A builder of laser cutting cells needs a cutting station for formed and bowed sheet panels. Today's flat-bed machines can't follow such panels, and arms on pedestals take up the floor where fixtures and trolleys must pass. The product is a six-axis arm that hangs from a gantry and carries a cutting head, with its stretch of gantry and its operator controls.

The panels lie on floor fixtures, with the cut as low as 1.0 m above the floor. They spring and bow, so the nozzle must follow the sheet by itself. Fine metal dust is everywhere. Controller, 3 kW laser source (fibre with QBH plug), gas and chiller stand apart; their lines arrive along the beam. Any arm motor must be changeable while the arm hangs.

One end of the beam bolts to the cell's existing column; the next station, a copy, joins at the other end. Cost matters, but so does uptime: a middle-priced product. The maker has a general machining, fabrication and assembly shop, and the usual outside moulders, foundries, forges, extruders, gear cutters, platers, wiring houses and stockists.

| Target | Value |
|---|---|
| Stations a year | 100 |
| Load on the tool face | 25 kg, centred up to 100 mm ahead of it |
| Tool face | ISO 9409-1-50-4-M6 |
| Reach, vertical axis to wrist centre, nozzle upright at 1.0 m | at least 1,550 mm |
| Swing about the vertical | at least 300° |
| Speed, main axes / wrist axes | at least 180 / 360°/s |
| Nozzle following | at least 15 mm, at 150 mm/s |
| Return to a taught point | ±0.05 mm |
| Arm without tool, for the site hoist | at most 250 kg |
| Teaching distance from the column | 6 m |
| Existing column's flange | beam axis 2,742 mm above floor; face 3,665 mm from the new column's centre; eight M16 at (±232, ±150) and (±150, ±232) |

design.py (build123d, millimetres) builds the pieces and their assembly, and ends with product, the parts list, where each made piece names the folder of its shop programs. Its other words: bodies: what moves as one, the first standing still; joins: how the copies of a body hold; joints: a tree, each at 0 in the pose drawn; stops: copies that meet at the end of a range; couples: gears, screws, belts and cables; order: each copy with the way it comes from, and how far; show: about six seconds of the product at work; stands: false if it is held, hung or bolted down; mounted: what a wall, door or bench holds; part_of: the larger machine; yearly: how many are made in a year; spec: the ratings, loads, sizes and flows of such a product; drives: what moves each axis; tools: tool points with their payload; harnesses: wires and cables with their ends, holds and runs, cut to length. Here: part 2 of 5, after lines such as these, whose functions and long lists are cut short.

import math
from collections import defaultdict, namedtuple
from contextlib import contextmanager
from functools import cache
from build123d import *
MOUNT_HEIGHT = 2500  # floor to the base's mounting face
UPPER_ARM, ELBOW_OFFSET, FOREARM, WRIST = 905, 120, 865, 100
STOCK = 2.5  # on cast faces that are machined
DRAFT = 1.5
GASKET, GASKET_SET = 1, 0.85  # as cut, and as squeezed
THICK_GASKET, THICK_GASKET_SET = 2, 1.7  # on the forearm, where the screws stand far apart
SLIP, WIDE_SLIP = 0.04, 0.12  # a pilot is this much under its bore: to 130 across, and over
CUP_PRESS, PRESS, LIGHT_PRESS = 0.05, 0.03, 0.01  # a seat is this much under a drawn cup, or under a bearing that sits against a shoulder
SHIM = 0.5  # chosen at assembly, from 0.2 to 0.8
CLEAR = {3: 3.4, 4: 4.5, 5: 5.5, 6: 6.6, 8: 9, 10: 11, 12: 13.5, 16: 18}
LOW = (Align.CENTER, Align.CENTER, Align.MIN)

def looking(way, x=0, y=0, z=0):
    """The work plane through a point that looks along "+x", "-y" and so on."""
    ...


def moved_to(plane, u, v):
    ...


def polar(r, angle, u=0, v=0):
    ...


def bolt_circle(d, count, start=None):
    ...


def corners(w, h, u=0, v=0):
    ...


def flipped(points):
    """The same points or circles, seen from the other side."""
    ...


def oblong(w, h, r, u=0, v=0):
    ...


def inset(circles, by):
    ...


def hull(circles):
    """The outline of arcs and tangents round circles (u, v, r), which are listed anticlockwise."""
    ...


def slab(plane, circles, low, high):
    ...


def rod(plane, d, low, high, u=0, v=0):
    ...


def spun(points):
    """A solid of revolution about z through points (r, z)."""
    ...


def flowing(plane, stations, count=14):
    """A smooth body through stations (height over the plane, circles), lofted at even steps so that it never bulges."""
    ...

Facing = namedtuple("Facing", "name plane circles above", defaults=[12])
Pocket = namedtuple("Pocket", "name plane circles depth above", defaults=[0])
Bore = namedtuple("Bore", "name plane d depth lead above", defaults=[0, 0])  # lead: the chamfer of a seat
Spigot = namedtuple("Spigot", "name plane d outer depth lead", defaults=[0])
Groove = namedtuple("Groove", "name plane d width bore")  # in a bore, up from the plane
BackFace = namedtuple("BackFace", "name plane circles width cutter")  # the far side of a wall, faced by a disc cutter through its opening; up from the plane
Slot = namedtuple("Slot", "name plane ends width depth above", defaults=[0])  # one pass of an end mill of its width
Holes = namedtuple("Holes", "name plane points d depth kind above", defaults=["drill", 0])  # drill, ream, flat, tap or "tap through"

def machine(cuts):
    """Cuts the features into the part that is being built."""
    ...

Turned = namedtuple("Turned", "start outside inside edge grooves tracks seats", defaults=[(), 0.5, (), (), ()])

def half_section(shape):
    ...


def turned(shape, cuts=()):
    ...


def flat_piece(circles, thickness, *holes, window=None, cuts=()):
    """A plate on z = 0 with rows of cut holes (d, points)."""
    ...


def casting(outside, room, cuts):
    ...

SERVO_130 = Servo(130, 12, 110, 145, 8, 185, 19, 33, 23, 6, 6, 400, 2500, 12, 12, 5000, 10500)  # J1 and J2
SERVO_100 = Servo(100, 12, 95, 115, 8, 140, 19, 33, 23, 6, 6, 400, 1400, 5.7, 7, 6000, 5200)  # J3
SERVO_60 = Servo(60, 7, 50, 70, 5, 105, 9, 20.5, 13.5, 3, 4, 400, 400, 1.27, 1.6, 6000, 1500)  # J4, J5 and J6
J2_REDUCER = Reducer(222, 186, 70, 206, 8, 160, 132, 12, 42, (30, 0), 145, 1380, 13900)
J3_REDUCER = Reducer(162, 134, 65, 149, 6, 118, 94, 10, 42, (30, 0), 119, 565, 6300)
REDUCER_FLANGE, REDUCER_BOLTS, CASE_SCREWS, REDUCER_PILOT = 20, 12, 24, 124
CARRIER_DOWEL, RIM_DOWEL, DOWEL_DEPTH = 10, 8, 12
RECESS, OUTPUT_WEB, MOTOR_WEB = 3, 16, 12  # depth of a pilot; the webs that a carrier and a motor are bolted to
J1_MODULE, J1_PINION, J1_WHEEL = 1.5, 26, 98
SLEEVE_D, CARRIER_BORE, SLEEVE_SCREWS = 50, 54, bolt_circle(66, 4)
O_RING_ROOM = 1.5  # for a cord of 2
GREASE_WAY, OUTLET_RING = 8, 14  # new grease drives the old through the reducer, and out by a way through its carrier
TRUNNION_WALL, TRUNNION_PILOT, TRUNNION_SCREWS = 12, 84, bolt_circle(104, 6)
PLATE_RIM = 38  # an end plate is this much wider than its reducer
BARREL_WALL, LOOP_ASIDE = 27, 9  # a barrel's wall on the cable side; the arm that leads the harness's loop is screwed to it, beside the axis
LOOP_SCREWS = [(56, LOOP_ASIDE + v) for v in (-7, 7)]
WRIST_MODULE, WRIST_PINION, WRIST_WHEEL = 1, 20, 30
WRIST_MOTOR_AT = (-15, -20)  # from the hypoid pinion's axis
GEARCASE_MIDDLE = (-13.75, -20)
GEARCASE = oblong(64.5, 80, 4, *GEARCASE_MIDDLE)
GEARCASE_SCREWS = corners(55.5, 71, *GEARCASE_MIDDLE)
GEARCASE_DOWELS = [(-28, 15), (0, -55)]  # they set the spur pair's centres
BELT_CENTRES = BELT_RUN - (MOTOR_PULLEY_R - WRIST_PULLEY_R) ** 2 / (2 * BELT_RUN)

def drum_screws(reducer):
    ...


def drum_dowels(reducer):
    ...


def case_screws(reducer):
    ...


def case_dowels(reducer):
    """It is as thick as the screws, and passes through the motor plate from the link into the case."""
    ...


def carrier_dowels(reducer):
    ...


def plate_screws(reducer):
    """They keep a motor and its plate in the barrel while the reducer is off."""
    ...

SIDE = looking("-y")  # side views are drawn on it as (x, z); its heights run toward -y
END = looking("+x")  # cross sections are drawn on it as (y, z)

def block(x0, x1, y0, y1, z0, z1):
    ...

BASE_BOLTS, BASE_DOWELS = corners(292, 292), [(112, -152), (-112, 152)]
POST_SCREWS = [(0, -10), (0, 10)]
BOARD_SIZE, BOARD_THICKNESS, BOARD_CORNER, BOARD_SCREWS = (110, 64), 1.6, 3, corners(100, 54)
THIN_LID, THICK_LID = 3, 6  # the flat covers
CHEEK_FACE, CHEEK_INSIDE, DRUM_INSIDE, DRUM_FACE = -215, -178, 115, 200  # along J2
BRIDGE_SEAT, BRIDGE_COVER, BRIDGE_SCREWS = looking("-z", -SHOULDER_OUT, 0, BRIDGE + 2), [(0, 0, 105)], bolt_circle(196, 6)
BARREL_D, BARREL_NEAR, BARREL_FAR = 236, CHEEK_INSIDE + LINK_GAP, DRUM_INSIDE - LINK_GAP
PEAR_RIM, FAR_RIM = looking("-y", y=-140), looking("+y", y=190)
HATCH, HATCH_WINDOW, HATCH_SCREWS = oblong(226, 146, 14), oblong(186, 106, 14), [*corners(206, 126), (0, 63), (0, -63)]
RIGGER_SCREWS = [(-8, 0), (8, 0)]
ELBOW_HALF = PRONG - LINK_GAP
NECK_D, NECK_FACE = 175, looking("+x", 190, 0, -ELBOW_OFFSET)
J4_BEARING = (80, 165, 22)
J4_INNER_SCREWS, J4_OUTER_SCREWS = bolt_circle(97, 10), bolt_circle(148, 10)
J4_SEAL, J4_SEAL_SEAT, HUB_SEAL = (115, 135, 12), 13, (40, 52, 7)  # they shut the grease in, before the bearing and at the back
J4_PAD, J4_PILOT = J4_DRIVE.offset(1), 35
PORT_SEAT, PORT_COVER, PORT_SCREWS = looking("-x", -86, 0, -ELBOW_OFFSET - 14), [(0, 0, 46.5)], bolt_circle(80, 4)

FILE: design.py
def make_port_cover():
    return flat_piece(PORT_COVER, THIN_LID, (CLEAR[5], PORT_SCREWS))


def make_port_gasket():
    return flat_piece(PORT_COVER, GASKET, (CLEAR[5], PORT_SCREWS), window=inset(PORT_COVER, 12.5))


# ---------------------------------------------------------------- forearm and wrist fork
ROOT, SPLIT, SLOT_END = 186, 495, 753  # along J4
FLANK, PRONG_INSIDE, PRONG_FLOOR, ROOM_HALF = 70, 38, 50, 59  # from the middle, along J5
RAW_FLANK = FLANK + STOCK
FOREARM_ROWS = [(ROOT - STOCK, 86, 86, 82), (205, 86, 86, 82), (250, 75, 85, 32), (335, RAW_FLANK, 77, 18), (SPLIT + STOCK, RAW_FLANK, 73, 12)]  # x, half width, half depth, corner radius
FORK_ROWS = [(SPLIT - STOCK, RAW_FLANK, 73, 12), (720, RAW_FLANK, 67.5, 7), (FOREARM, RAW_FLANK, 67, 7)]
ROOT_FACE, SPLIT_FACE, FORK_FACE = looking("-x", ROOT), looking("+x", SPLIT), looking("-x", SPLIT)
ROOT_WEB, FORK_WEB = 19, 14
ROOT_BORE, BACK_CUT = 68, 6  # the seats of the screws behind both webs are faced through their openings
SPLIT_SCREWS, SPLIT_DOWELS, SPLIT_WINDOW = corners(60, 108), [(0, -63), (0, 63)], [(0, 0, 54)]
FORK_BORE, GAP_END, DRIVER_WAY = 96, looking("+x", SLOT_END), 14  # a driver reaches the fork's screws from between the prongs
FLANKS = [looking("-y", y=-FLANK), looking("+y", y=FLANK)]
LID_AT = 412
LID, LID_SCREWS = oblong(160, 114, 10, LID_AT), corners(146, 100, LID_AT)
LID_WINDOWS, FOREARM_TIE = [oblong(118, 86, 12, LID_AT - 4), oblong(80, 86, 12, LID_AT - 23)], looking("-y", 446, ROOM_HALF - 2)  # a boss in the far flank bears a tie mount
FORK_WINDOWS, MOTOR_WINDOW = [oblong(100, 94, 10, 642), oblong(76, 83, 3, 707)], oblong(110, 94, 10, 571)  # through both flanks; in the near one only
FORK_COVER = [(FOREARM, 0, 63), (505, 53, 8), (505, -53, 8)]
FORK_COVER_SCREWS = [(x, s * z) for x, z in ((503, 42), (608, 55), (719, 57.5), (833, 57.5), (913, 32)) for s in (1, -1)]
NEAR_FLANK, FAR_FLANK = FLANKS
J5_DRIVE = Plane((722, -51, 20), (0, -1, 0), (-1, 0, 0))  # on the hypoid pinion's axis, in the near prong
J5_OFFSET, EARS_AT, EAR_SEAT = J5_DRIVE.origin.Z, 721, PRONG_FLOOR  # ears and feet lie in one plane
EAR_SCREWS, EAR_DOWELS = corners(26, 93, EARS_AT), [(EARS_AT, -46.5), (EARS_AT, 46.5)]
FEET_AT, FEET_SPREAD = 803, 43  # the J5 drive's nose stands on the prong's floor, under its needle bearing
FOOT_SCREWS = [(FEET_AT, J5_OFFSET + s * FEET_SPREAD / 2) for s in (1, -1)]
J5_BEARING, J5_SEAL = (50, 65, 7), (50, 58, 4)
PRONG_ROOM = [(FOREARM, 0, 52), (769, 39, 10), (769, -39, 10)]  # near: the J5 gears in their grease; far: the J6 belt, dry
DAM, COLLAR_THICK, COLLAR_WIDE, COLLAR_GROOVE = 752, 8, 40, 7  # a wall shuts off the motors; a rubber collar in it seals the J5 drive's nose
FORK_PLUGS = [looking("-z", x, -60, -64.5) for x in (778, 858)]  # grease in and out
J6_MOTOR_AT, J6_PLATE, BELT_TAKE_UP = FOREARM - BELT_CENTRES, 10, 2  # the J6 motor lies across the fork, on a plate that slides to tighten the belt
J6_PAD, J6_PLATE_SCREWS = looking("-y", J6_MOTOR_AT, 55), corners(30, 76)
J6_SLOTS, SLOT_RECESS = [[(J6_MOTOR_AT + u + s * BELT_TAKE_UP, v) for s in (1, -1)] for u, v in J6_PLATE_SCREWS], 6
ROOT_SEATS, ROOT_BLANKS = [flank.offset(-11) for flank in FLANKS], [(199, -58), (199, 58)]  # screws blank off the holes for the user's equipment
FOREARM_CUTS = [Facing("root", ROOT_FACE, [(0, 0, 100)]),
                Spigot("bearing pilot", ROOT_FACE, J4_BEARING[0] - SLIP, 190, 4, 0.5),
                Spigot("relief over the outer ring", ROOT_FACE.offset(-4), 112, 190, 2),
                Bore("cable way", ROOT_FACE, ROOT_BORE, ROOT_WEB + STOCK + 1, 1),
                BackFace("screw seat", ROOT_FACE.offset(-ROOT_WEB - BACK_CUT), [(0, 0, 55)], BACK_CUT, 63),
                Holes("bearing screws", ROOT_FACE.offset(-4), J4_INNER_SCREWS, CLEAR[5], ROOT_WEB - 3),
                Facing("joint face", SPLIT_FACE, oblong(170, 180, 10)),
                Holes("fork screws", SPLIT_FACE, SPLIT_SCREWS, 8, 18, "tap"),
                Holes("dowels", SPLIT_FACE, SPLIT_DOWELS, 6, 10, "ream"),
                Holes("tie mount screw", FOREARM_TIE, [(0, 0)], 4, FLANK - FOREARM_TIE.origin.Y + 1, "tap through"),
                *[Pocket("lid seat", flank, inset(LID, -0.5), 0, 4) for flank in FLANKS],
                *[Holes("lid screws", flank, LID_SCREWS, 4, 13, "tap") for flank in FLANKS],
                *[Holes("equipment hole seats", seat, ROOT_BLANKS, 11, 0, "flat", 14) for seat in ROOT_SEATS],
                *[Holes("equipment holes", seat, ROOT_BLANKS, 5, 11, "tap") for seat in ROOT_SEATS]]
FORK_CUTS = [Facing("joint face", FORK_FACE, oblong(170, 180, 10)),
             BackFace("screw seat", FORK_FACE.offset(-FORK_WEB - BACK_CUT), oblong(114, 128, 36), BACK_CUT, 70),
             Holes("fork screws", FORK_FACE, SPLIT_SCREWS, CLEAR[8], FORK_WEB + 1),
             Holes("driver ways", GAP_END.offset(6), SPLIT_SCREWS, DRIVER_WAY, 111),
             Holes("dowels", FORK_FACE, SPLIT_DOWELS, 6, 9, "ream"),
             *[Pocket("wrist gap", looking(way), oblong(210, 2 * PRONG_INSIDE, 9.5, SLOT_END + 105), 0.5, 68) for way in ("+z", "-z")],
             *[Pocket("scallop for the tool", looking(way).offset(53), [(790, 0, 21), (752, 0, 21)], 0, 16) for way in ("+z", "-z")],
             *[Holes("grease plug seat", seat, [(0, 0)], 16, 0, "flat", 3) for seat in FORK_PLUGS],
             *[Holes("grease plug", seat, [(0, 0)], 10, 17, "tap through") for seat in FORK_PLUGS],
             *[cut for flank in FLANKS for cut in (
                 Facing("flank", flank, oblong(480, 170, 10, 715)),
                 Pocket("prong room", flank, PRONG_ROOM, FLANK - PRONG_FLOOR),
                 Bore("J5 bearing seat", moved_to(flank, FOREARM, 0).offset(PRONG_FLOOR - FLANK), J5_BEARING[1] - PRESS, J5_BEARING[2], 0.3),
                 Bore("J5 seal seat", moved_to(flank, FOREARM, 0).offset(PRONG_FLOOR - J5_BEARING[2] - FLANK), J5_SEAL[1], 9, 0.3),
                 Holes("cover screws", flank, FORK_COVER_SCREWS, 4, 13, "tap"))],
             Pocket("drive seat", NEAR_FLANK, oblong(50, 106, 6.5, EARS_AT), FLANK - EAR_SEAT),
             Pocket("drive nose way", NEAR_FLANK, oblong(82, 32, 6.5, 775, J5_OFFSET), 29),
             Pocket("pinion way", NEAR_FLANK.offset(PRONG_FLOOR - FLANK), oblong(25, 18, 3.25, 820, J5_OFFSET), 7.5),
             Pocket("collar groove", NEAR_FLANK, [(DAM, J5_OFFSET + s * COLLAR_WIDE / 2, COLLAR_GROOVE / 2) for s in (1, -1)], FLANK - PRONG_INSIDE),
             Holes("drive screws", NEAR_FLANK.offset(EAR_SEAT - FLANK), EAR_SCREWS, 5, 12, "tap"),
             Holes("drive foot screws", NEAR_FLANK.offset(PRONG_FLOOR - FLANK), FOOT_SCREWS, 4, 7, "tap"),
             Holes("drive dowels", NEAR_FLANK.offset(EAR_SEAT - FLANK), EAR_DOWELS, 6, 9, "ream"),
             Pocket("J6 motor pad", J6_PAD, oblong(71, 93, 16.5), 0, STOCK + 1),
             Pocket("belt way", FAR_FLANK, oblong(40, 46, 6.5, DAM), 16),
             *[Slot("screw recess", FAR_FLANK, ends, 12, SLOT_RECESS) for ends in J6_SLOTS],
             *[Slot("belt tensioning slot", FAR_FLANK.offset(-SLOT_RECESS), ends, 6, 10) for ends in J6_SLOTS]]


def forearm_section(w, h, r):
    """A rounded oblong whose front and back are crowned by the draft."""
    low = h - r - (w - r) * math.tan(math.radians(DRAFT))
    return [(w - r, low, r), (0, h - r, r), (r - w, low, r), (r - w, -low, r), (0, r - h, r), (w - r, -low, r)]


def forearm_outside():
    return flowing(END, [(x, forearm_section(*row)) for x, *row in FOREARM_ROWS])


def forearm_room():
    rows = [(ROOT + ROOT_WEB + STOCK, 76, 78, 72), (258, 65, 73, 30), (335, ROOM_HALF, 70, 11), (SPLIT - 24, ROOM_HALF, 66.5, 8)]
    with BuildPart() as room:
        add(flowing(END, [(x, forearm_section(*row)) for x, *row in rows], 10))
        fillet(room.faces().sort_by(Axis.X)[-1].edges(), 3)
        add(rod(FOREARM_TIE, 30, -5, 0), mode=Mode.SUBTRACT)
        add([rod(END, ROOT_BORE - 2 * STOCK, ROOT - 12, 230), slab(END, SPLIT_WINDOW, 450, SPLIT + 12)])
        add([slab(flank, window, -30, 9) for flank, window in zip(FLANKS, LID_WINDOWS)])
    return room.part


def make_forearm():
    return casting(forearm_outside(), forearm_room(), FOREARM_CUTS)


@cache
def fork_block():
    tip = END.offset(FOREARM) * Face(hull(forearm_section(*FORK_ROWS[-1][1:])))
    with BuildPart() as body:
        loft([END.offset(x) * Face(hull(forearm_section(*row))) for x, *row in FORK_ROWS], ruled=True)
        revolve(tip.split(Plane.XY, Keep.TOP), Axis((FOREARM, 0, 0), (0, 1, 0)), 180)
    return body.part


def wrist_gap():
    return slab(Plane.XY, oblong(210, 2 * (PRONG_INSIDE - STOCK), 8, SLOT_END + STOCK + 105), -80, 80)


def fork_outside():
    return fork_block().cut(wrist_gap())


def fork_room():
    with BuildPart() as room:
        loft([END.offset(x) * Face(hull(oblong(2 * ROOM_HALF, h, 6))) for x, h in ((SPLIT + FORK_WEB + STOCK, 130), (692, 120))], ruled=True)
        fillet([edge for end in room.faces().filter_by(Plane.YZ) for edge in end.edges()], 2.4)
        add(slab(J6_PAD, oblong(68, 90, 16), -6, STOCK), mode=Mode.SUBTRACT)
        add(rod(END, FORK_BORE, SPLIT - 12, 520))
        add([slab(SIDE, window, -FLANK - 9, FLANK + 9) for window in FORK_WINDOWS])
        add(slab(FAR_FLANK, [(620, 0, 25), (J6_MOTOR_AT, 0, 25)], -30, 9))  # for the motor's pulley and the belt
        add(slab(NEAR_FLANK, MOTOR_WINDOW, -30, 9))
    return room.part


def make_wrist_fork():
    return casting(fork_outside(), fork_room(), FORK_CUTS)


FLANK_COVER, COVER_BEVEL, NOTCH_DEPTH = 8, 3, 3.5  # stiff enough to squeeze the gasket all along, over the wall between gears and motors too
COVER_TOP = looking("+z", z=FLANK_COVER)


def notch_cuts(screws, outward):
    """Each screw lies in a notch that is open to the cover's edge. outward: degrees, for each."""
    return [*[Pocket("screw notch", COVER_TOP, [(*at, 4.5), (*polar(10, angle, *at), 4.5)], NOTCH_DEPTH) for at, angle in zip(screws, outward)],
            Holes("screws", COVER_TOP.offset(-NOTCH_DEPTH), screws, CLEAR[4], FLANK_COVER - NOTCH_DEPTH + 0.5)]


def flank_cover(outline, cuts):
    with BuildPart() as cover:
        extrude(Face(hull(outline)), FLANK_COVER, dir=(0, 0, 1))
        chamfer(cover.edges().group_by(Axis.Z)[-1], COVER_BEVEL)
        machine(cuts)
    return cover.part


FOREARM_LID_CUTS = notch_cuts(LID_SCREWS, (-45, 45, 135, -135))


def make_forearm_lid():
    return flank_cover(LID, FOREARM_LID_CUTS)


def make_forearm_gasket():
    return flat_piece(LID, THICK_GASKET, (CLEAR[4], LID_SCREWS), window=oblong(144, 98, 14, LID_AT))


BLEED_SCREWS = [(893, -25), (893, 25)]  # they let the air out as the J5 gears are greased
FORK_COVER_CUTS = [*notch_cuts(FORK_COVER_SCREWS, [s * angle for angle in (180, 90, 90, 90, 35) for s in (1, -1)]),
                   Holes("bleed screws", COVER_TOP, BLEED_SCREWS, 3, FLANK_COVER + 0.5, "tap through")]


def make_fork_cover():
    return flank_cover(FORK_COVER, FORK_COVER_CUTS)


def make_fork_gasket():
    with BuildPart() as sheet:
        add(flat_piece(FORK_COVER, THICK_GASKET, (CLEAR[4], FORK_COVER_SCREWS), window=inset(PRONG_ROOM, -1)))
        add(slab(Plane.XY, oblong(238, 100, 8, 627), 0, THICK_GASKET), mode=Mode.SUBTRACT)  # a bar stays over the wall between gears and motors
    return sheet.part


def make_hatch():
    return flat_piece(HATCH, THIN_LID, (CLEAR[5], HATCH_SCREWS))


def make_hatch_gasket():
    return flat_piece(inset(HATCH, 3), GASKET, (CLEAR[5], HATCH_SCREWS), window=oblong(195, 115, 8))


def make_bridge_cover():
    return flat_piece(BRIDGE_COVER, THIN_LID, (CLEAR[5], BRIDGE_SCREWS))


def make_bridge_gasket():
    return flat_piece(BRIDGE_COVER, GASKET, (CLEAR[5], BRIDGE_SCREWS), window=inset(BRIDGE_COVER, 12.5))


# ---------------------------------------------------------------- spur gears
Gear = namedtuple("Gear", "module teeth low high blank keyway cuts", defaults=[None, ()])  # keyway: width, and depth from the axis
BACKLASH = 0.08
J1_WHEEL_SCREWS = bolt_circle(76, 8)
J1_WHEEL_GEAR = Gear(J1_MODULE, J1_WHEEL, 77, 92, Turned(77, [(149.9, 92)], [(62, 87), (88, 92)], 0.3), None,
                     [Holes("screws", looking("+z", z=87), J1_WHEEL_SCREWS, CLEAR[5], 11)])
J1_PINION_GEAR = Gear(J1_MODULE, J1_PINION, -33.5, -10, Turned(-33.5, [(42, -10)], [(SERVO_130.shaft, -10)], 0.3), (6, 12.3))
WRIST_WHEEL_GEAR = Gear(WRIST_MODULE, WRIST_WHEEL, 7, 17, Turned(0, [(16, 7), (32, 17)], [(10, 17)], 0.3), (3, 6.4))
WRIST_PINION_GEAR = Gear(WRIST_MODULE, WRIST_PINION, -21, -7, Turned(-21, [(22, -7)], [(SERVO_60.shaft, -7)], 0.3), (3, 5.9))


def flank(module, teeth, backlash, steps=5):
    """Radius and half angle of an involute tooth, from root to tip."""
    pitch, pressure = module * teeth / 2, math.radians(20)
    base, root, tip = pitch * math.cos(pressure), pitch - 1.25 * module, pitch + module
    involute = lambda a: math.tan(a) - a
    half = lambda r: math.degrees((math.pi * module / 2 - backlash) / (2 * pitch) + involute(pressure) - involute(math.acos(min(base / r, 1))))
    low = max(base, root)
    return [(r, half(r)) for r in [root] * (root < base) + [low + (tip - low) * k / steps for k in range(steps + 1)]]


def spur_gear(gear):
    side, step = flank(gear.module, gear.teeth, BACKLASH), 360 / gear.teeth
    with BuildPart() as wheel:
        revolve(half_section(gear.blank), Axis.Z)
        machine(gear.cuts)
        with BuildSketch(mode=Mode.PRIVATE) as gap:
            with BuildLine():
                flanks = [[polar(r, a) for r, a in side], [polar(r, step - a) for r, a in side]]
                for points in flanks:
                    ThreePointArc(points[-6], points[-4], points[-1])
                Polyline(*flanks[0][-6::-1], *flanks[1][:-5])
                Polyline(flanks[0][-1], polar(side[-1][0] + gear.module, step / 2), flanks[1][-1])
            make_face()
        space = Solid.extrude(Pos(0, 0, gear.low - 1) * gap.face(), (0, 0, gear.high - gear.low + 2))
        add([Rot(0, 0, k * step) * space for k in range(gear.teeth)], mode=Mode.SUBTRACT)
        if gear.keyway:
            add(keyway(*gear.keyway), mode=Mode.SUBTRACT)
    return wheel.part


def keyway(width, depth, low=-200, high=200):
    return block(0, depth, -width / 2, width / 2, low, high)


def make_j1_wheel():
    return spur_gear(J1_WHEEL_GEAR)


def make_j1_pinion():
    return spur_gear(J1_PINION_GEAR)


def make_wrist_wheel():
    return spur_gear(WRIST_WHEEL_GEAR)


def make_wrist_pinion():
    return spur_gear(WRIST_PINION_GEAR)


# ---------------------------------------------------------------- J1 to J3: plates, trunnions and sleeve
# Plates lie in their reducer's frame: z = 0 is the carrier's face, z runs toward the motor.
CARRIER_INSET, END_PLATE = 6, 18
PLATE_RECESS, SLEEVE_GROOVE = 5.5, (SLEEVE_D, -26, 3.15)  # the groove takes a cord of 2.5
J2_OUTPUT, J3_OUTPUT = DRUM_FACE - CARRIER_INSET, FAR_RIM.origin.Y - CARRIER_INSET


def motor_plate(reducer, servo, link):
    """The web between a motor and its reducer; link is where the barrel's end lies."""
    pad, top = reducer.width + MOTOR_WEB, link + RECESS
    shape = Turned(reducer.width, [(reducer.flange - WIDE_SLIP, top)], [(REDUCER_PILOT, reducer.width + RECESS + 0.5), (servo.pilot, pad), (servo.circle + 21, top)])
    return shape, [Holes("reducer screws", looking("+z", z=top), case_screws(reducer), CLEAR[reducer.screw], top - reducer.width + 0.5),
                   Holes("reducer dowels", looking("+z", z=top), case_dowels(reducer), reducer.screw, top - reducer.width + 2, "ream"),
                   Holes("motor screws", looking("+z", z=pad), bolt_circle(servo.circle, 4), servo.screw, MOTOR_WEB + 0.5, "tap through"),
                   Holes("plate screws", looking("+z", z=top), plate_screws(reducer), CLEAR[5], top - reducer.width + 0.5),
                   Holes("screw recesses", looking("-z", z=reducer.width), plate_screws(reducer), 9.5, PLATE_RECESS, "flat")]


def end_plate(reducer):
    shape = Turned(-END_PLATE, [(reducer.flange + PLATE_RIM, -CARRIER_INSET), (reducer.flange + 6 - WIDE_SLIP, RECESS)], [(0, -O_RING_ROOM), (30, 0), (reducer.carrier, RECESS)])
    outer = looking("-z", z=-END_PLATE)
    return shape, [Holes("rim screws", outer, drum_screws(reducer), CLEAR[8], END_PLATE - CARRIER_INSET + 0.5),
                   Holes("carrier bolts", outer, bolt_circle(reducer.output, REDUCER_BOLTS), CLEAR[reducer.bolt], END_PLATE + 0.5),
                   Holes("rim dowels", outer, drum_dowels(reducer), RIM_DOWEL, END_PLATE - CARRIER_INSET + 2, "ream"),
                   Holes("carrier dowels", Plane.XY, carrier_dowels(reducer), CARRIER_DOWEL, CARRIER_DOWEL + 1, "ream"),
                   Holes("grease inlet and outlet", outer, [(0, 0), reducer.outlet], 10, END_PLATE + 0.5, "tap through"),
                   Holes("outlet O-ring recess", Plane.XY, [reducer.outlet], OUTLET_RING + 4, O_RING_ROOM, "flat")]


J2_MOTOR_PLATE = motor_plate(J2_REDUCER, SERVO_130, J2_OUTPUT - BARREL_FAR)
J3_MOTOR_PLATE = motor_plate(J3_REDUCER, SERVO_100, J3_OUTPUT - ELBOW_HALF)
J2_END_PLATE, J3_END_PLATE = end_plate(J2_REDUCER), end_plate(J3_REDUCER)
CABLE_TRUNNION = (Turned(-37, [(80, -TRUNNION_WALL), (TRUNNION_PILOT - SLIP, 0), (120, 8)], [(70, 8)], 1, tracks=[(80, 0)], seats=[TRUNNION_PILOT - SLIP]),
                  [Holes("screws", looking("+z", z=8), TRUNNION_SCREWS, CLEAR[6], 8.5)])
CABLE_SLEEVE = (Turned(-128, [(SLEEVE_D, -32), (CARRIER_BORE - SLIP, 0), (78, 6)], [(42, 6)], 1, [SLEEVE_GROOVE], tracks=[(SLEEVE_D, -1)], seats=[CARRIER_BORE - SLIP]),
                [Holes("screws", looking("+z", z=6), SLEEVE_SCREWS, CLEAR[5], 6.5)])


def make_j2_motor_plate():
    return turned(*J2_MOTOR_PLATE)


def make_j3_motor_plate():
    return turned(*J3_MOTOR_PLATE)


def make_j2_end_plate():
    return turned(*J2_END_PLATE)


def make_j3_end_plate():
    return turned(*J3_END_PLATE)


def make_cable_trunnion():
    return turned(*CABLE_TRUNNION)


def make_cable_sleeve():
    return turned(*CABLE_SLEEVE)


# ---------------------------------------------------------------- J4 and J5: pinion housings
# z is the hypoid pinion's axis, toward the motor; z = 0 is the back of its bearing pair.
GEARCASE_TOP, GEARCASE_LID = looking("+z", z=23), 6
PINION_BEARING = (10, 30, 9)  # 7200 B, two back to back
PINION_SHOULDER = -2 * PINION_BEARING[2]
CIRCLIPS = {30: (31.4, 1.2), 37: (39, 1.5)}  # DIN 472: groove and thickness
WRIST_MOTOR_SCREWS = [(u + WRIST_MOTOR_AT[0], v + WRIST_MOTOR_AT[1]) for u, v in bolt_circle(SERVO_60.circle, 4)]
GEARCASE_CUTS = [Pocket("gear room", GEARCASE_TOP, [(0, 0, 17), (*WRIST_MOTOR_AT, 13)], 17),
                 Bore("screw head relief", moved_to(GEARCASE_TOP.offset(-17), *WRIST_MOTOR_AT), 16, 2),
                 Bore("bearing seat", GEARCASE_TOP.offset(-17), PINION_BEARING[1], 6 - PINION_SHOULDER + SHIM, 0.5),
                 Bore("inner ring relief", looking("+z", z=PINION_SHOULDER), 22, 1.5),
                 Groove("circlip groove", Plane.XY.offset(SHIM - 0.1), CIRCLIPS[30][0], CIRCLIPS[30][1] + 0.1, PINION_BEARING[1]),
                 Holes("plate dowels", GEARCASE_TOP, GEARCASE_DOWELS, 4, 7, "ream")]
J4_NOSE, J4_NOSE_LEAD, DRIVE_NOSE, DRIVE_FRONT, EAR = 21, 1, 88, 21, 10
NOSE_WIDTH = 28
NOSE_SECTION = oblong(23.5, NOSE_WIDTH, 4, 2.25)
FOOT_LENGTH, FOOT_THICK, FEET_WIDTH = 14, 6, 53
FOOT_FACE = looking("+x", PRONG_FLOOR + FOOT_THICK + J5_DRIVE.origin.Y, 0, J5_DRIVE.origin.X - FEET_AT)
J4_HOUSING_CUTS = [*GEARCASE_CUTS, Holes("screws", GEARCASE_TOP, GEARCASE_SCREWS, CLEAR[4], 22.5), Bore("shaft way", looking("-z", z=-J4_NOSE), 22, 2)]
EAR_FACE = looking("+x", EAR_SEAT + EAR + J5_DRIVE.origin.Y, GEARCASE_MIDDLE[1])
J5_HOUSING_CUTS = [*GEARCASE_CUTS,
                   Holes("plate screws", GEARCASE_TOP, GEARCASE_SCREWS, 4, 11.5, "tap"),
                   Holes("shaft way", looking("-z", z=-DRIVE_NOSE), [(0, 0)], 14, 71),
                   Bore("needle bearing seat", looking("-z", z=-DRIVE_NOSE), 16 - CUP_PRESS, 10, 0.3),
                   Holes("ear screws", EAR_FACE, [(z, J5_DRIVE.origin.X - x) for x, z in EAR_SCREWS], CLEAR[5], EAR + 0.5),
                   Holes("foot screws", FOOT_FACE, [(s * FEET_SPREAD / 2, 0) for s in (1, -1)], CLEAR[4], FOOT_THICK + 0.5),
                   Holes("ear dowels", EAR_FACE, [(z, J5_DRIVE.origin.X - x) for x, z in EAR_DOWELS], 6, EAR + 1, "ream")]
WRIST_PLATE_CUTS = [Bore("motor pilot", looking("+z", *WRIST_MOTOR_AT, GEARCASE_LID), SERVO_60.pilot, GEARCASE_LID + 0.5, 0.3),
                    Holes("motor screws", looking("+z", z=GEARCASE_LID), WRIST_MOTOR_SCREWS, 5, GEARCASE_LID + 0.5, "tap through"),
                    Holes("screws", looking("+z", z=GEARCASE_LID), GEARCASE_SCREWS, CLEAR[4], GEARCASE_LID + 0.5),
                    Holes("dowels", looking("+z", z=GEARCASE_LID), GEARCASE_DOWELS, 4, GEARCASE_LID + 1, "ream")]
J4_RING_SCREWS, J4_RING_BACK = bolt_circle(66, 8), 96
J4_HUB_FACE = NECK_FACE.origin.X - J4_BEARING[2]  # the forearm's screws pass through the bearing's inner ring into it
TUBE_BORE, TUBE_SEAT = 33, 110  # the cable tube is pressed into the hub, and runs in the rear seal
J4_CABLE_TUBE = Turned(52, [(HUB_SEAL[0], TUBE_SEAT)], [(TUBE_BORE, TUBE_SEAT)], tracks=[(HUB_SEAL[0], -1)])
J4_HUB = (Turned(88, [(50 - SLIP, J4_RING_BACK + SHIM), (80, J4_HUB_FACE - 20), (J4_SEAL[0], J4_HUB_FACE), (J4_BEARING[0], J4_HUB_FACE + 8)],
                 [(HUB_SEAL[0] - CUP_PRESS, TUBE_SEAT), (TUBE_BORE, 114), (ROOT_BORE, J4_HUB_FACE + 8)],
                 tracks=[(J4_SEAL[0], 1)], seats=[50 - SLIP, J4_BEARING[0], HUB_SEAL[0] - CUP_PRESS]),
          [Holes("forearm screws", looking("+z", z=J4_HUB_FACE), J4_INNER_SCREWS, 5, 13.5, "tap"),
           Holes("ring gear screws", looking("-z", z=J4_RING_BACK + SHIM), J4_RING_SCREWS, 5, 10, "tap")])


def make_j4_drive_housing():
    with BuildPart() as housing:
        extrude(GEARCASE_TOP * Face(hull(GEARCASE)), -22)
        add(rod(Plane.XY, J4_PILOT - SLIP, -J4_NOSE, 2))
        chamfer(housing.edges().group_by(Axis.Z)[0], J4_NOSE_LEAD)
        machine(J4_HOUSING_CUTS)
    return housing.part


def make_j5_drive_housing():
    length = GEARCASE_TOP.origin.Z + DRIVE_FRONT
    with BuildPart() as housing:
        with BuildSketch(GEARCASE_TOP):
            add(Face(hull(GEARCASE)))
            with Locations((EAR_FACE.origin.X - EAR / 2, GEARCASE_MIDDLE[1])):
                RectangleRounded(EAR, 103, 1)
        extrude(amount=-length, dir=(0, 0, 1))
        add(slab(Plane.XY, NOSE_SECTION, -DRIVE_NOSE, -DRIVE_FRONT))
        with BuildSketch(FOOT_FACE):
            Rectangle(FEET_WIDTH, FOOT_LENGTH)
        extrude(amount=-FOOT_THICK)
        machine(J5_HOUSING_CUTS)
    return housing.part


def make_wrist_motor_plate():
    return flat_piece(GEARCASE, GEARCASE_LID, cuts=WRIST_PLATE_CUTS)


def make_nose_collar():
    """It is stretched over the J5 drive's nose, and stands proud of its groove until the cover is on."""
    middle = (FLANK + PRONG_INSIDE) / 2 + J5_DRIVE.origin.Y
    return flat_piece(oblong(FLANK - PRONG_INSIDE + 0.6, COLLAR_WIDE, 1, middle), COLLAR_THICK, window=inset(NOSE_SECTION, 0.3))


def make_j4_hub():
    return turned(*J4_HUB)


def make_j4_cable_tube():
    return turned(J4_CABLE_TUBE)


def make_j4_ring_shim():
    return flat_piece([(0, 0, 40)], SHIM, (50.4, [(0, 0)]), (6, J4_RING_SCREWS))


# ---------------------------------------------------------------- wrist
# J6 runs from its motor by a belt to the cross shaft on the J5 axis, by a mitre pair to the input shaft, and last through a strain wave gear,
WRIST_HALF, WRIST_D, WRIST_FRONT, CAP_BACK, CAP_FRONT = PRONG_INSIDE - 1, 86, 36, 78, 87
GEAR_PILOT, BELT_PILOT, PIVOT_FACE, PIVOT_RECESS, PIVOT_SCREWS, PIVOT_DOWELS = 30, 33, PRONG_FLOOR + 4, 3, bolt_circle(41, 8), bolt_circle(40, 4)
NOSE_SCREWS, NOSE_DOWELS = [polar(38.5, side * angle) for side in (1, -1) for angle in (50, 90, 130)], bolt_circle(78, 2, 70)
WAVE_D, WAVE_SEAT, WAVE_WIDTH, WAVE_SCREWS, WAVE_BOSS_SCREWS = 70, 41, 7.5, bolt_circle(62, 12), bolt_circle(24, 8)  # cup component set, size 20
WAVE_HUB, WAVE_BOSS, WAVE_FLOOR = WAVE_SEAT - 12.2, WAVE_SEAT + 21.3, WAVE_SEAT + 17
J6_BEARING, INPUT_BEARING, SMALL_BEARING = (40, 65, 10), (25, 37, 7), (10, 22, 6)
J6_SEAT, INPUT_SEAT, WAVE_ROOM = CAP_BACK - J6_BEARING[2], 18.5, 30
INPUT_CLIP = INPUT_SEAT + INPUT_BEARING[2] + SHIM
MITRE_FRONT, MITRE_BACK = 11.5, 26

TAIL_SEAT, CROSS_SEATS, PULLEY_SEAT, PULLEY_FACE = -MITRE_BACK - SMALL_BEARING[2], (MITRE_BACK + SHIM, 41), 55.5, 66
KEY, KEY_LENGTH, KEY_FLOOR, CROSS_KEYS, INPUT_KEYS = 3, 8, 3.2, (19, 60.5), (-19, 34.5)  # DIN 6885 on a shaft of 10
WRIST_SIDES = [looking("-y", y=-WRIST_HALF), looking("+y", y=WRIST_HALF)]
OIL_PLUGS = [looking(way, 9).offset(WRIST_D / 2 - 3) for way in ("+z", "-z")]
WRIST_BODY_CUTS = [Bore("circular spline pilot", END.offset(WRIST_FRONT), WAVE_D, WRIST_FRONT - WAVE_ROOM, 0.3),
                   Bore("input bearing seat", END.offset(WAVE_ROOM), INPUT_BEARING[1], WAVE_ROOM - INPUT_SEAT, 0.3),
                   Bore("gear room", END.offset(INPUT_SEAT), 34, INPUT_SEAT + 24),
                   Bore("tail bearing seat", END.offset(-24), SMALL_BEARING[1] - LIGHT_PRESS, SHIM - TAIL_SEAT - 24, 0.5),
                   Bore("end screw relief", END.offset(TAIL_SEAT - SHIM), 16, 3.5),
                   Groove("circlip groove", END.offset(INPUT_CLIP - 0.1), CIRCLIPS[37][0], CIRCLIPS[37][1] + 0.1, INPUT_BEARING[1]),
                   Holes("nose screws", END.offset(WRIST_FRONT), NOSE_SCREWS, 4, 10.5, "tap"),
                   Holes("dowels", END.offset(WRIST_FRONT), NOSE_DOWELS, 4, 7, "ream"),
                   *[Bore("pivot pilot", side, d, depth, 0.3) for side, d, depth in zip(WRIST_SIDES, (GEAR_PILOT, BELT_PILOT), (6, 34))],
                   *[Holes("pivot screws", side, PIVOT_SCREWS, 4, 12.5, "tap") for side in WRIST_SIDES],
                   Holes("pivot dowels", WRIST_SIDES[0], PIVOT_DOWELS, 5, 9, "ream"),
                   *[cut for seat in OIL_PLUGS for cut in (Holes("oil plug recess", seat, [(0, 0)], 16, 0, "flat", 3),
                                                           Holes("oil plug", seat, [(0, 0)], 10, 10.5, "tap"),
                                                           Holes("oil way", seat, [(0, 0)], GREASE_WAY, 25))]]
FLATS = [Facing("flat", side, oblong(70, 200, 5)) for side in (looking("+x", WRIST_HALF), looking("-x", -WRIST_HALF))]
WRIST_NOSE = (Turned(WRIST_FRONT, [(WRIST_D, CAP_BACK)], [(WAVE_D, WAVE_SEAT), (54, J6_SEAT - SHIM), (J6_BEARING[1], CAP_BACK)], 0.3),
              [Holes("screws", looking("-z", z=WRIST_FRONT), NOSE_SCREWS, CLEAR[4], CAP_BACK - WRIST_FRONT + 0.5),
               Holes("dowels", looking("-z", z=WRIST_FRONT), flipped(NOSE_DOWELS), 4, 7, "ream"),
               Holes("circular spline screws", looking("-z", z=WAVE_SEAT), WAVE_SCREWS, 3, 9.5, "tap"), *FLATS])
FLANGE_SEAL = (60, 70, 7)
SEAL_CAP = (Turned(CAP_BACK, [(WRIST_D, CAP_FRONT)], [(58, CAP_FRONT - FLANGE_SEAL[2]), (FLANGE_SEAL[1], CAP_FRONT)], 0.3),
            [Holes("screws", looking("+z", z=CAP_FRONT), NOSE_SCREWS, CLEAR[4], CAP_FRONT - CAP_BACK + 0.5), *FLATS])
PIVOT_STEPS, PIVOT_TRACK, PIVOT_TOP = [(J5_BEARING[0], PRONG_FLOOR + SHIM), (54, PIVOT_FACE)], [(J5_SEAL[0], -1)], looking("+z", z=PIVOT_FACE)
PIVOT_HOLES = Holes("screws", PIVOT_TOP, PIVOT_SCREWS, CLEAR[4], PIVOT_FACE - WRIST_HALF + 0.5)
GEAR_PIVOT = (Turned(WRIST_HALF - 5, [(GEAR_PILOT - SLIP, WRIST_HALF), *PIVOT_STEPS], [(24, PIVOT_FACE)], 0.3, tracks=PIVOT_TRACK, seats=[GEAR_PILOT - SLIP]),
              [PIVOT_HOLES, Holes("dowels", PIVOT_TOP, PIVOT_DOWELS, 5, PIVOT_FACE - WRIST_HALF + 1, "ream")])
BELT_PIVOT = (Turned(CROSS_SEATS[0], [(BELT_PILOT - SLIP, WRIST_HALF), *PIVOT_STEPS],
                     [(SMALL_BEARING[1] - LIGHT_PRESS, CROSS_SEATS[0] + SMALL_BEARING[2]), (19, CROSS_SEATS[1]), (SMALL_BEARING[1] - LIGHT_PRESS, PIVOT_FACE)],
                     0.3, tracks=PIVOT_TRACK, seats=[BELT_PILOT - SLIP, SMALL_BEARING[1] - LIGHT_PRESS]),
              [PIVOT_HOLES, Holes("screw recesses", PIVOT_TOP, PIVOT_SCREWS, 7.5, PIVOT_RECESS, "flat")])


def keyed_shaft(shape, keys):
    """A shaft with two keyways, and a tapped hole in each end."""
    reach = (KEY_LENGTH - KEY) / 2
    return shape, [*[Slot("keyway", looking("+x", 5), [(0, at + reach), (0, at - reach)], KEY, 5 - KEY_FLOOR, 0.5) for at in keys],
                   *[Holes("end screw", end, [(0, 0)], 4, 8, "tap") for end in (looking("+z", z=shape.outside[-1][1]), looking("-z", z=shape.start))]]


CROSS_SHAFT = keyed_shaft(Turned(MITRE_FRONT + 0.5, [(10, CROSS_SEATS[1] + SMALL_BEARING[2]), (12, PULLEY_SEAT), (10, PULLEY_FACE - 0.5)],
                                 edge=0.3, tracks=[(12, 0)], seats=[SMALL_BEARING[0]]), CROSS_KEYS)
INPUT_SHAFT = keyed_shaft(Turned(TAIL_SEAT + 0.5, [(10, -MITRE_FRONT), (13, INPUT_SEAT - 2), (28, INPUT_SEAT), (INPUT_BEARING[0], INPUT_SEAT + INPUT_BEARING[2]),
                                                   (14, WAVE_HUB), (10, WAVE_SEAT - 0.5)], edge=0.3), INPUT_KEYS)
TOOL_SCREWS, TOOL_DOWEL, TOOL_PILOT = bolt_circle(50, 4), [(0, 25)], 31.5  # ISO 9409-1-50-4-M6
SPACER_FACE, NIP = J6_SEAT - SHIM, 0.03  # the inner ring and its chosen shim stand this much proud of the journal, so that the spacer clamps them
TOOL_FLANGE = (Turned(WAVE_FLOOR + 1, [(16 - SLIP, SPACER_FACE + NIP), (J6_BEARING[0], CAP_BACK), (48, CAP_BACK + 2.5), (FLANGE_SEAL[0], 92), (63, WRIST)],
                      [(0, WRIST - 6), (TOOL_PILOT, WRIST)], tracks=[(FLANGE_SEAL[0], 0)], seats=[16 - SLIP, J6_BEARING[0], TOOL_PILOT]),
               [Holes("tool screws", looking("+z", z=WRIST), TOOL_SCREWS, 6, 10, "tap"),
                Holes("tool dowel", looking("+z", z=WRIST), TOOL_DOWEL, 6, 9, "ream"),
                Holes("flexspline screws", looking("-z", z=SPACER_FACE + NIP), WAVE_BOSS_SCREWS, 5, 12, "tap")])
FLANGE_SPACER = (Turned(WAVE_BOSS, [(32, WAVE_BOSS + 1.2), (48, SPACER_FACE)], [(16, SPACER_FACE)], 0.3),
                 [Holes("screws", looking("-z", z=WAVE_BOSS), WAVE_BOSS_SCREWS, CLEAR[5], SPACER_FACE - WAVE_BOSS + 0.5)])
J6_PLATE_TOP = looking("+z", z=J6_PLATE)
J6_PLATE_CUTS = [Bore("motor pilot", J6_PLATE_TOP, SERVO_60.pilot, J6_PLATE + 0.5, 0.3),
                 Holes("motor and fork screws", J6_PLATE_TOP, bolt_circle(SERVO_60.circle, 4) + J6_PLATE_SCREWS, 5, J6_PLATE + 0.5, "tap through")]


def make_wrist_body():
    with BuildPart() as body:
        with BuildSketch(SIDE):
            Circle(WRIST_D / 2)
            Rectangle(WRIST_D, WRIST_D, align=(Align.MIN, Align.CENTER))
            with Locations((WRIST_FRONT, 0)):
                Rectangle(WRIST_D, WRIST_D, align=(Align.MIN, Align.CENTER), mode=Mode.SUBTRACT)
        extrude(amount=WRIST_HALF, both=True)
        machine(WRIST_BODY_CUTS)
    return body.part


def make_wrist_nose():
    return turned(*WRIST_NOSE)


def make_seal_cap():
    return turned(*SEAL_CAP)


def make_gear_pivot():
    return turned(*GEAR_PIVOT)


def make_belt_pivot():
    return turned(*BELT_PIVOT)


def make_j5_ring_shim():
    return flat_piece([(0, 0, 27)], SHIM, (24.4, [(0, 0)]), (5, PIVOT_SCREWS), (5.5, PIVOT_DOWELS))


def make_j6_motor_plate():
    return flat_piece(oblong(66, 90, 16.5), J6_PLATE, cuts=J6_PLATE_CUTS)


def make_input_shaft():
    return turned(*INPUT_SHAFT)


def make_cross_shaft():
    return turned(*CROSS_SHAFT)


def make_tool_flange():
    return turned(*TOOL_FLANGE)


def make_flange_spacer():
    return turned(*FLANGE_SPACER)


# ---------------------------------------------------------------- tool mount
ADAPTER_END, TOOL_PLATE, SLIDE_SCREW_AT, SLIDE_TOP, SLIDE_FACE, BEAM_AT, NOZZLE_TIP, SLIDE_TRAVEL = 232, 12, 267, 81, 304, 356, -232, 20
SLIDE_BACK, HEAD_BACK = ADAPTER_END + TOOL_PLATE, SLIDE_FACE + TOOL_PLATE
ADAPTER_SCREWS, SLIDE_SCREWS, CARRIAGE_SCREWS, HEAD_SCREWS = bolt_circle(27, 4), corners(36, 107, 0, -25.5), corners(26, 50, 0, -25), corners(68, 76, 0, -45)
ADAPTER_FLANGE, ADAPTER_DOWEL = 8, [(0, 13.5)]
TOOL_ADAPTER = (Turned(WRIST - 4, [(TOOL_PILOT - SLIP, WRIST), (63, WRIST + ADAPTER_FLANGE), (38, ADAPTER_END), (16 - SLIP, ADAPTER_END + 4)]),
                [Holes("flange screws", looking("-z", z=WRIST), TOOL_SCREWS, CLEAR[6], ADAPTER_FLANGE + 0.5),
                 Holes("dowel", looking("-z", z=WRIST), flipped(TOOL_DOWEL), 6, ADAPTER_FLANGE + 1, "ream"),
                 Holes("plate screws", looking("+z", z=ADAPTER_END), ADAPTER_SCREWS, 5, 15, "tap"),
                 Holes("plate dowel", looking("+z", z=ADAPTER_END), ADAPTER_DOWEL, 6, 10, "ream")])
PLATE_TOP = looking("+z", z=TOOL_PLATE)
CONDUIT_END, CONDUIT_D, AMPLIFIER_SCREWS = (-100, 52), 42, [(TOOL_PLATE / 2, -14), (TOOL_PLATE / 2, -38)]
SLIDE_PLATE_CUTS = [Holes("adapter pilot", PLATE_TOP, [(0, 0)], 16, TOOL_PLATE + 1, "ream"),
                    Holes("dowel", PLATE_TOP, ADAPTER_DOWEL, 6, TOOL_PLATE + 1, "ream"),
                    Holes("screw recesses", PLATE_TOP, ADAPTER_SCREWS, 9, 5.5, "flat"),
                    Holes("screws", PLATE_TOP, ADAPTER_SCREWS + SLIDE_SCREWS, CLEAR[5], TOOL_PLATE + 0.5),
                    Holes("conduit clamp", PLATE_TOP, [CONDUIT_END], 8, TOOL_PLATE + 0.5, "tap through"),
                    Holes("amplifier screws", looking("-x", -30), [(-v, u) for u, v in AMPLIFIER_SCREWS], 4, 9.5, "tap")]
HEAD_PLATE = oblong(82, 108, 5, 0, -44)
HEAD_PLATE_CUTS = [Holes("screw recesses", PLATE_TOP, CARRIAGE_SCREWS, 9, 5.5, "flat"),
                   Holes("carriage screws", PLATE_TOP, CARRIAGE_SCREWS, CLEAR[5], TOOL_PLATE + 0.5),
                   Holes("head screws", PLATE_TOP, HEAD_SCREWS, 5, TOOL_PLATE + 0.5, "tap through")]


def make_tool_adapter():
    return turned(*TOOL_ADAPTER)


def slide_plate_outline():
    with BuildSketch() as outline:
        with Locations((0, -3)):
            Rectangle(60, 170)
        with Locations((0, CONDUIT_END[1])):  # the arm for the conduit's clamp
            Rectangle(15 - CONDUIT_END[0], 30, align=(Align.MAX, Align.CENTER))
        fillet(outline.vertices(), 6)
    return outline.sketch


def make_slide_plate():
    with BuildPart() as plate:
        extrude(slide_plate_outline(), TOOL_PLATE, dir=(0, 0, 1))
        machine(SLIDE_PLATE_CUTS)
    return plate.part


def make_head_plate():
    return flat_piece(HEAD_PLATE, TOOL_PLATE, cuts=HEAD_PLATE_CUTS)


# ---------------------------------------------------------------- gantry
BOX_SECTION, BOX_WALL, BOX_CORNER = 400, 10, 30
EDGE_BREAK = 0.5  # ground on the cut edges that a hand meets
COLUMN_AT, BEAM_FROM, PLATE, CAP_PLATE = 2240, -1400, 20, 25
SHIM_PACK, PACK_SIZE = 2, 100  # the robot pad stays as welded; the faced mounting plate is levelled under it on a pack of shims at each bolt
BEAM_UNDER, BEAM_SEAM, STUB_LENGTH = MOUNT_HEIGHT + 2 * PLATE + SHIM_PACK, 3, 360  # two lengths of beam meet over the column
COLUMN_LENGTH, BEAM_LENGTH = BEAM_UNDER - 2 * CAP_PLATE - PLATE, COLUMN_AT - BEAM_FROM
FOOT, ANCHORS = oblong(700, 700, 8), [*corners(580, 580), *bolt_circle(580, 4, 0)]
CAP, CAP_BOLTS = oblong(520, 550, 8), [(x, y) for x in (-232, 232) for y in (-190, 0, 190)]
PAD, PAD_BOLTS, PAD_DOWELS = oblong(560, 550, 8), [(x, y) for x in (-250, 250) for y in (-200, 0, 200)], [(250, 100), (-250, -100)]
SPLICE, SPLICE_BOLTS = oblong(520, 520, 8), [*corners(464, 300), *corners(300, 464)]  # it bolts the beam to the cell's next column
BEAM_PAD_CUTS = [Holes("column bolts", looking("+z", z=CAP_PLATE), CAP_BOLTS, 16, CAP_PLATE + 1, "tap through")]
PAD_TOP, PAD_STOCK = looking("+z", z=PLATE), 5  # the mounting plate is faced on both sides
ROBOT_PAD_CUTS = [Holes("plate bolts", PAD_TOP, PAD_BOLTS, CLEAR[16], PLATE + 1), Holes("pad dowels", PAD_TOP, PAD_DOWELS, 12, PLATE + 2, "ream")]
MOTOR_HEADROOM = Pocket("motor headroom", looking("-z"), oblong(250, 150, 30, 20), 14)  # to lift the J1 motor and lay it over while the arm hangs; its floor shuts the base
MOUNTING_PLATE_CUTS = [*ROBOT_PAD_CUTS, Holes("base bolts", PAD_TOP, BASE_BOLTS, 16, PLATE + 1, "tap through"), Holes("base dowels", PAD_TOP, BASE_DOWELS, 12, PLATE + 2, "ream")]
CONTROL_BOX_AT, CONTROL_BOX_SCREWS, HOOK_AT = (-8, 1360), corners(260, 450), (100, 1300)
COLUMN_FRONT = looking("-y", CONTROL_BOX_AT[0], -BOX_SECTION / 2, CONTROL_BOX_AT[1] - PLATE)
COLUMN_SIDE = looking("+x", BOX_SECTION / 2, HOOK_AT[0], HOOK_AT[1] - PLATE)
COLUMN_BACK = looking("-x", -BOX_SECTION / 2, -160, 1560)  # a tie here keeps the pendant's cable clear of the door
HOOK_SCREWS, COLUMN_TIE = [(-25, 48), (25, 48)], (-110, -1190)
COIL_SEAT, COIL_SCREWS, COIL_DRUM = moved_to(COLUMN_SIDE, -HOOK_AT[0], -660), bolt_circle(120, 4), 180  # the pendant's spare cable hangs here, off the floor
COLUMN_CUTS = [Holes("control box screws", COLUMN_FRONT, CONTROL_BOX_SCREWS, 6, BOX_WALL + 1, "tap through"),
               *[Holes("tie mount", face, [at], 4, BOX_WALL + 1, "tap through") for face, at in ((COLUMN_FRONT, COLUMN_TIE), (COLUMN_BACK, (0, 0)))],
               Holes("pendant hook screws", COLUMN_SIDE, HOOK_SCREWS, 5, BOX_WALL + 1, "tap through"),
               Holes("cable holder screws", COIL_SEAT, COIL_SCREWS, 5, BOX_WALL + 1, "tap through")]
BEAM_BACK = looking("-x", -BOX_SECTION / 2)
BEAM_CLAMPS = [(350, -120), (-1930, -120)]  # the conduits to the head and to the control box
BEAM_TIES = [(290, 60), (250, 60), (-1730, -120)]  # the arm's two cables and the pendant's
BEAM_CUTS = [Holes("conduit clamps", BEAM_BACK, BEAM_CLAMPS, 8, BOX_WALL + 1, "tap through"),
             Holes("tie mounts", BEAM_BACK, BEAM_TIES, 4, BOX_WALL + 1, "tap through")]


def box_girder(plane, length, cuts, dressed=True):
    with BuildPart() as girder:
        with BuildSketch(plane):
            RectangleRounded(BOX_SECTION, BOX_SECTION, BOX_CORNER)
            RectangleRounded(BOX_SECTION - 2 * BOX_WALL, BOX_SECTION - 2 * BOX_WALL, BOX_CORNER - BOX_WALL, mode=Mode.SUBTRACT)
        extrude(amount=length)
        if dressed:
            chamfer(girder.faces().filter_by(plane).edges(), EDGE_BREAK)
        machine(cuts)
    return girder.part


def make_column():
    return box_girder(Plane.XY, COLUMN_LENGTH, COLUMN_CUTS, dressed=False)


def make_beam():
    return box_girder(looking("+y", y=BEAM_FROM), BEAM_LENGTH, BEAM_CUTS)


def make_beam_stub():
    return box_girder(looking("+y"), STUB_LENGTH, [])


def dressed_plate(*sizes, **features):
    """A plate whose outline and window have their edges broken on both faces."""
    with BuildPart() as plate:
        add(flat_piece(*sizes, **features))
        chamfer([edge for rim in plate.faces().filter_by(Plane.XY).wires() if len(rim.edges()) > 1 for edge in rim.edges()], EDGE_BREAK)
    return plate.part


def make_splice_plate():
    return dressed_plate(SPLICE, CAP_PLATE, (CLEAR[16], SPLICE_BOLTS), window=oblong(360, 360, BOX_CORNER))


def make_foot_plate():
    return dressed_plate(FOOT, PLATE, (CLEAR[16], ANCHORS))


def make_column_cap():
    return dressed_plate(CAP, CAP_PLATE, (CLEAR[16], CAP_BOLTS))


def make_beam_pad():
    return dressed_plate(CAP, CAP_PLATE, cuts=BEAM_PAD_CUTS)


def make_robot_pad():
    return dressed_plate(PAD, PLATE, cuts=ROBOT_PAD_CUTS)


def make_mounting_plate():
    with BuildPart() as plate:
        add(dressed_plate(PAD, PLATE))
        machine([MOTOR_HEADROOM, *MOUNTING_PLATE_CUTS])
    return plate.part


# ---------------------------------------------------------------- folded sheet
# A flat of w x h on z = 0, with flanges folded up at a radius of one thickness.
# flanges: {direction in degrees: (height, holes)}; a hole is (u, v, d) or (u, v, w, h), in a flange with v its height.
Folded = namedtuple("Folded", "thickness w h holes flanges welded", defaults=[False])
CORNER_GAP = 0.2  # a welded tray's corner seams and their reliefs are TIG welded shut and dressed; the weld metal isn't drawn
BUTTONS = [(u, v) for v in (-88, -166) for u in (-90, 0, 90)]
DISPLAY_AT, DISPLAY_SCREWS, LOCK_AT, LOCK_SCREWS = (-10, 132), corners(232, 152, -10, 132), (90, -10), [(90, -45), (90, 25)]
HINGES, HINGE_SCREWS, HINGE_REACH, HINGE_PIN = (-170, 170), (-14, 14), 10, 3
LOCK_AXIS, LOCK_DEPTH = (LOCK_AT[0], LOCK_AT[1] - 16), 28
BUTTON_BOARD_AT, CONTROL_SIGNALS = (0, 20), ("AUTO", "HOLD", "START", "GAS", "FOLLOW", "SHUTTER")
CONTROL_DEPTH, DOOR_DEPTH = 118, 22
SEAL_FRAME, DOOR_FOAM, DOOR_FOAM_SET = 14, 4, 2.6  # a frame in the box's mouth and one in the door squeeze a closed-cell gasket by 35%


def cabinet_tray(depth, hinge_side, holes):
    hinge_holes = [(at + k, depth - HINGE_REACH, 2.7) for at in HINGES for k in HINGE_SCREWS]
    return Folded(1.5, 314, 504, holes, {way: (depth, hinge_holes * (way == hinge_side)) for way in (0, 90, 180, 270)}, True)


CONTROL_BOX = cabinet_tray(CONTROL_DEPTH, 180, [*[(*p, CLEAR[6]) for p in CONTROL_BOX_SCREWS], *[(u, v + BUTTON_BOARD_AT[1], CLEAR[3]) for u, v in BOARD_SCREWS]])
CONTROL_BOX.flanges[90] = (CONTROL_DEPTH, [(0, 60, 40.5)])
CONTROL_DOOR = cabinet_tray(DOOR_DEPTH, 0, [(-u, v, *size) for points, size in ((BUTTONS, [22.5]), (DISPLAY_SCREWS + LOCK_SCREWS, [CLEAR[4]]),
                                                                              ([DISPLAY_AT], [216, 136]), ([LOCK_AT], [22, 54])) for u, v in points])
PENDANT_HOOK = Folded(2, 80, 42, [], {90: (58, [(u, v, CLEAR[5]) for u, v in HOOK_SCREWS]), 270: (16, [])})
LOCK_KEEPER = Folded(3, 32, 40, [], {0: (28, [])})
POST_TIE = 115
HARNESS_POST = Folded(3, 18, 32, [(u - 2, v, CLEAR[5]) for u, v in POST_SCREWS], {0: (POST_TIE + 15, [(u, POST_TIE, 4, 8) for u in (-9, 9)])})
LOOP_BACK, LOOP_TIE, LOOP_HEIGHT, LOOP_LOW_TIE = 19, 41, 62, 12  # the loop arm's back and its top tie from the joint's axis; its top and its low tie from its seat
LOOP_ARM = Folded(2, LOOP_HEIGHT - 6, 28, [(LOOP_LOW_TIE + 1 - LOOP_HEIGHT / 2, 0, 8, 3)],
                  {0: (LOOP_TIE + 6 - LOOP_BACK, [(0, LOOP_TIE - 7 - LOOP_BACK, 8, 3)]),
                   180: (43, [(v - LOOP_ASIDE, u - LOOP_BACK, CLEAR[5]) for u, v in LOOP_SCREWS])})


def cut_outs(holes):
    return [[(u, v, size[0] / 2)] if len(size) == 1 else oblong(*size, 1, u, v) for u, v, *size in holes]


def corner_lap(sheet, way):
    """How far a tray's side runs on past its bend: the long sides lap over the short ones."""
    return 2 * sheet.thickness if way % 180 == 0 else sheet.thickness - CORNER_GAP


def folded(sheet):
    t = sheet.thickness
    with BuildPart() as piece:
        Box(sheet.w, sheet.h, t, align=LOW)
        for circles in cut_outs(sheet.holes):
            add(slab(Plane.XY, circles, -1, t + 1), mode=Mode.SUBTRACT)
        for way, (high, holes) in sheet.flanges.items():
            reach, wide = (sheet.w / 2, sheet.h) if way % 180 == 0 else (sheet.h / 2, sheet.w)
            out, along = Vector(polar(1, way)), Vector(polar(1, way + 90))
            with BuildSketch(Plane(out * reach + (0, 0, 2 * t), out, -along)):
                Circle(2 * t)
                Circle(t, mode=Mode.SUBTRACT)
                Rectangle(2 * t, 2 * t, align=(Align.MIN, Align.MAX), mode=Mode.INTERSECT)
                with Locations((t, 0)):
                    Rectangle(t, high - 2 * t, align=(Align.MIN, Align.MIN))
            extrude(amount=wide / 2, both=True)
            if sheet.welded:
                with BuildSketch(Plane(out * (reach + t) + (0, 0, high), out, -along)):
                    Rectangle(t, high - 2 * t - CORNER_GAP, align=(Align.MIN, Align.MAX))
                extrude(amount=wide / 2 + corner_lap(sheet, way), both=True)
            for circles in cut_outs(holes):
                add(slab(Plane(out * reach, along, out), circles, t / 2, 3 * t), mode=Mode.SUBTRACT)
    return piece.part


def make_control_box():
    return folded(CONTROL_BOX)


def make_control_door():
    return folded(CONTROL_DOOR)


def box_mouth(by, corner):
    return oblong(CONTROL_BOX.w + 2 * (CONTROL_BOX.thickness - by), CONTROL_BOX.h + 2 * (CONTROL_BOX.thickness - by), corner)


def make_seal_frame():
    return flat_piece(box_mouth(0, 0.2), CONTROL_BOX.thickness, window=box_mouth(SEAL_FRAME, 3))


def make_door_gasket():
    return flat_piece(box_mouth(3, 11), DOOR_FOAM, window=box_mouth(SEAL_FRAME - 3, 3))


def make_pendant_hook():
    return folded(PENDANT_HOOK)


def make_lock_keeper():
    return folded(LOCK_KEEPER)


def make_harness_post():
    return folded(HARNESS_POST)


def make_loop_arm():
    return folded(LOOP_ARM)


# ---------------------------------------------------------------- outrigger
ANGLE_LEG, ANGLE_WALL, RIGGER_LENGTH, RIGGER_FOOT = 30, 3, 310, 6
RIGGER_CORNER, RIGGER_EYE, RIGGER_HOLE = (17.5, 16), 264, 17
OUTRIGGER_CUTS = [Holes("eye", looking("-x", 0, RIGGER_CORNER[1], RIGGER_EYE), [(0, 0)], RIGGER_HOLE, ANGLE_WALL + 1)]


def make_outrigger():
    with BuildPart() as angle:
        with BuildSketch():
            Rectangle(ANGLE_LEG, ANGLE_WALL, align=Align.MIN)
            Rectangle(ANGLE_WALL, ANGLE_LEG, align=Align.MIN)
        extrude(amount=RIGGER_LENGTH)
        machine(OUTRIGGER_CUTS)
    return angle.part


def make_outrigger_foot():
    return flat_piece(oblong(40, 40, 3, *(at - ANGLE_LEG / 2 for at in RIGGER_CORNER)), RIGGER_FOOT, (CLEAR[5] + 0.5, RIGGER_SCREWS))


# ---------------------------------------------------------------- boards
CELL_ROWS, CELL_PLUS, HOLDER_PEGS = (20, 0), -22, [(2.75, 6), (49.25, -6)]  # two AA holders


def make_battery_board():
    pegs = [(CELL_PLUS + u, row + v) for row in CELL_ROWS for u, v in HOLDER_PEGS]
    return flat_piece(oblong(*BOARD_SIZE, BOARD_CORNER), BOARD_THICKNESS, (3.2, BOARD_SCREWS), (2.6, pegs))


def make_button_board():
    return flat_piece(oblong(*BOARD_SIZE, BOARD_CORNER), BOARD_THICKNESS, (3.2, BOARD_SCREWS))


# ---------------------------------------------------------------- bought: screws and small parts
CAP_HEADS = {3: (5.5, 2.5), 4: (7, 3), 5: (8.5, 4), 6: (10, 5), 8: (13, 6), 10: (16, 8), 12: (18, 10), 16: (24, 14)}
BUTTON_HEADS = {3: (5.7, 2), 4: (7.6, 2.5), 5: (9.5, 3), 6: (10.5, 4)}


def hexagon(flats, low, high):
    return Solid.extrude(Face(Wire.make_polygon([(*polar(flats / math.sqrt(3), 60 * k), low) for k in range(6)])), (0, 0, high - low))


def tube(inner, outer, low, high):
    return spun([(inner / 2, low), (outer / 2, low), (outer / 2, high), (inner / 2, high)])


def unit(*solids, less=()):
    """The outside of a bought part."""
    with BuildPart() as part:
        add(list(solids))
        if less:
            add(list(less), mode=Mode.SUBTRACT)
    return part.part
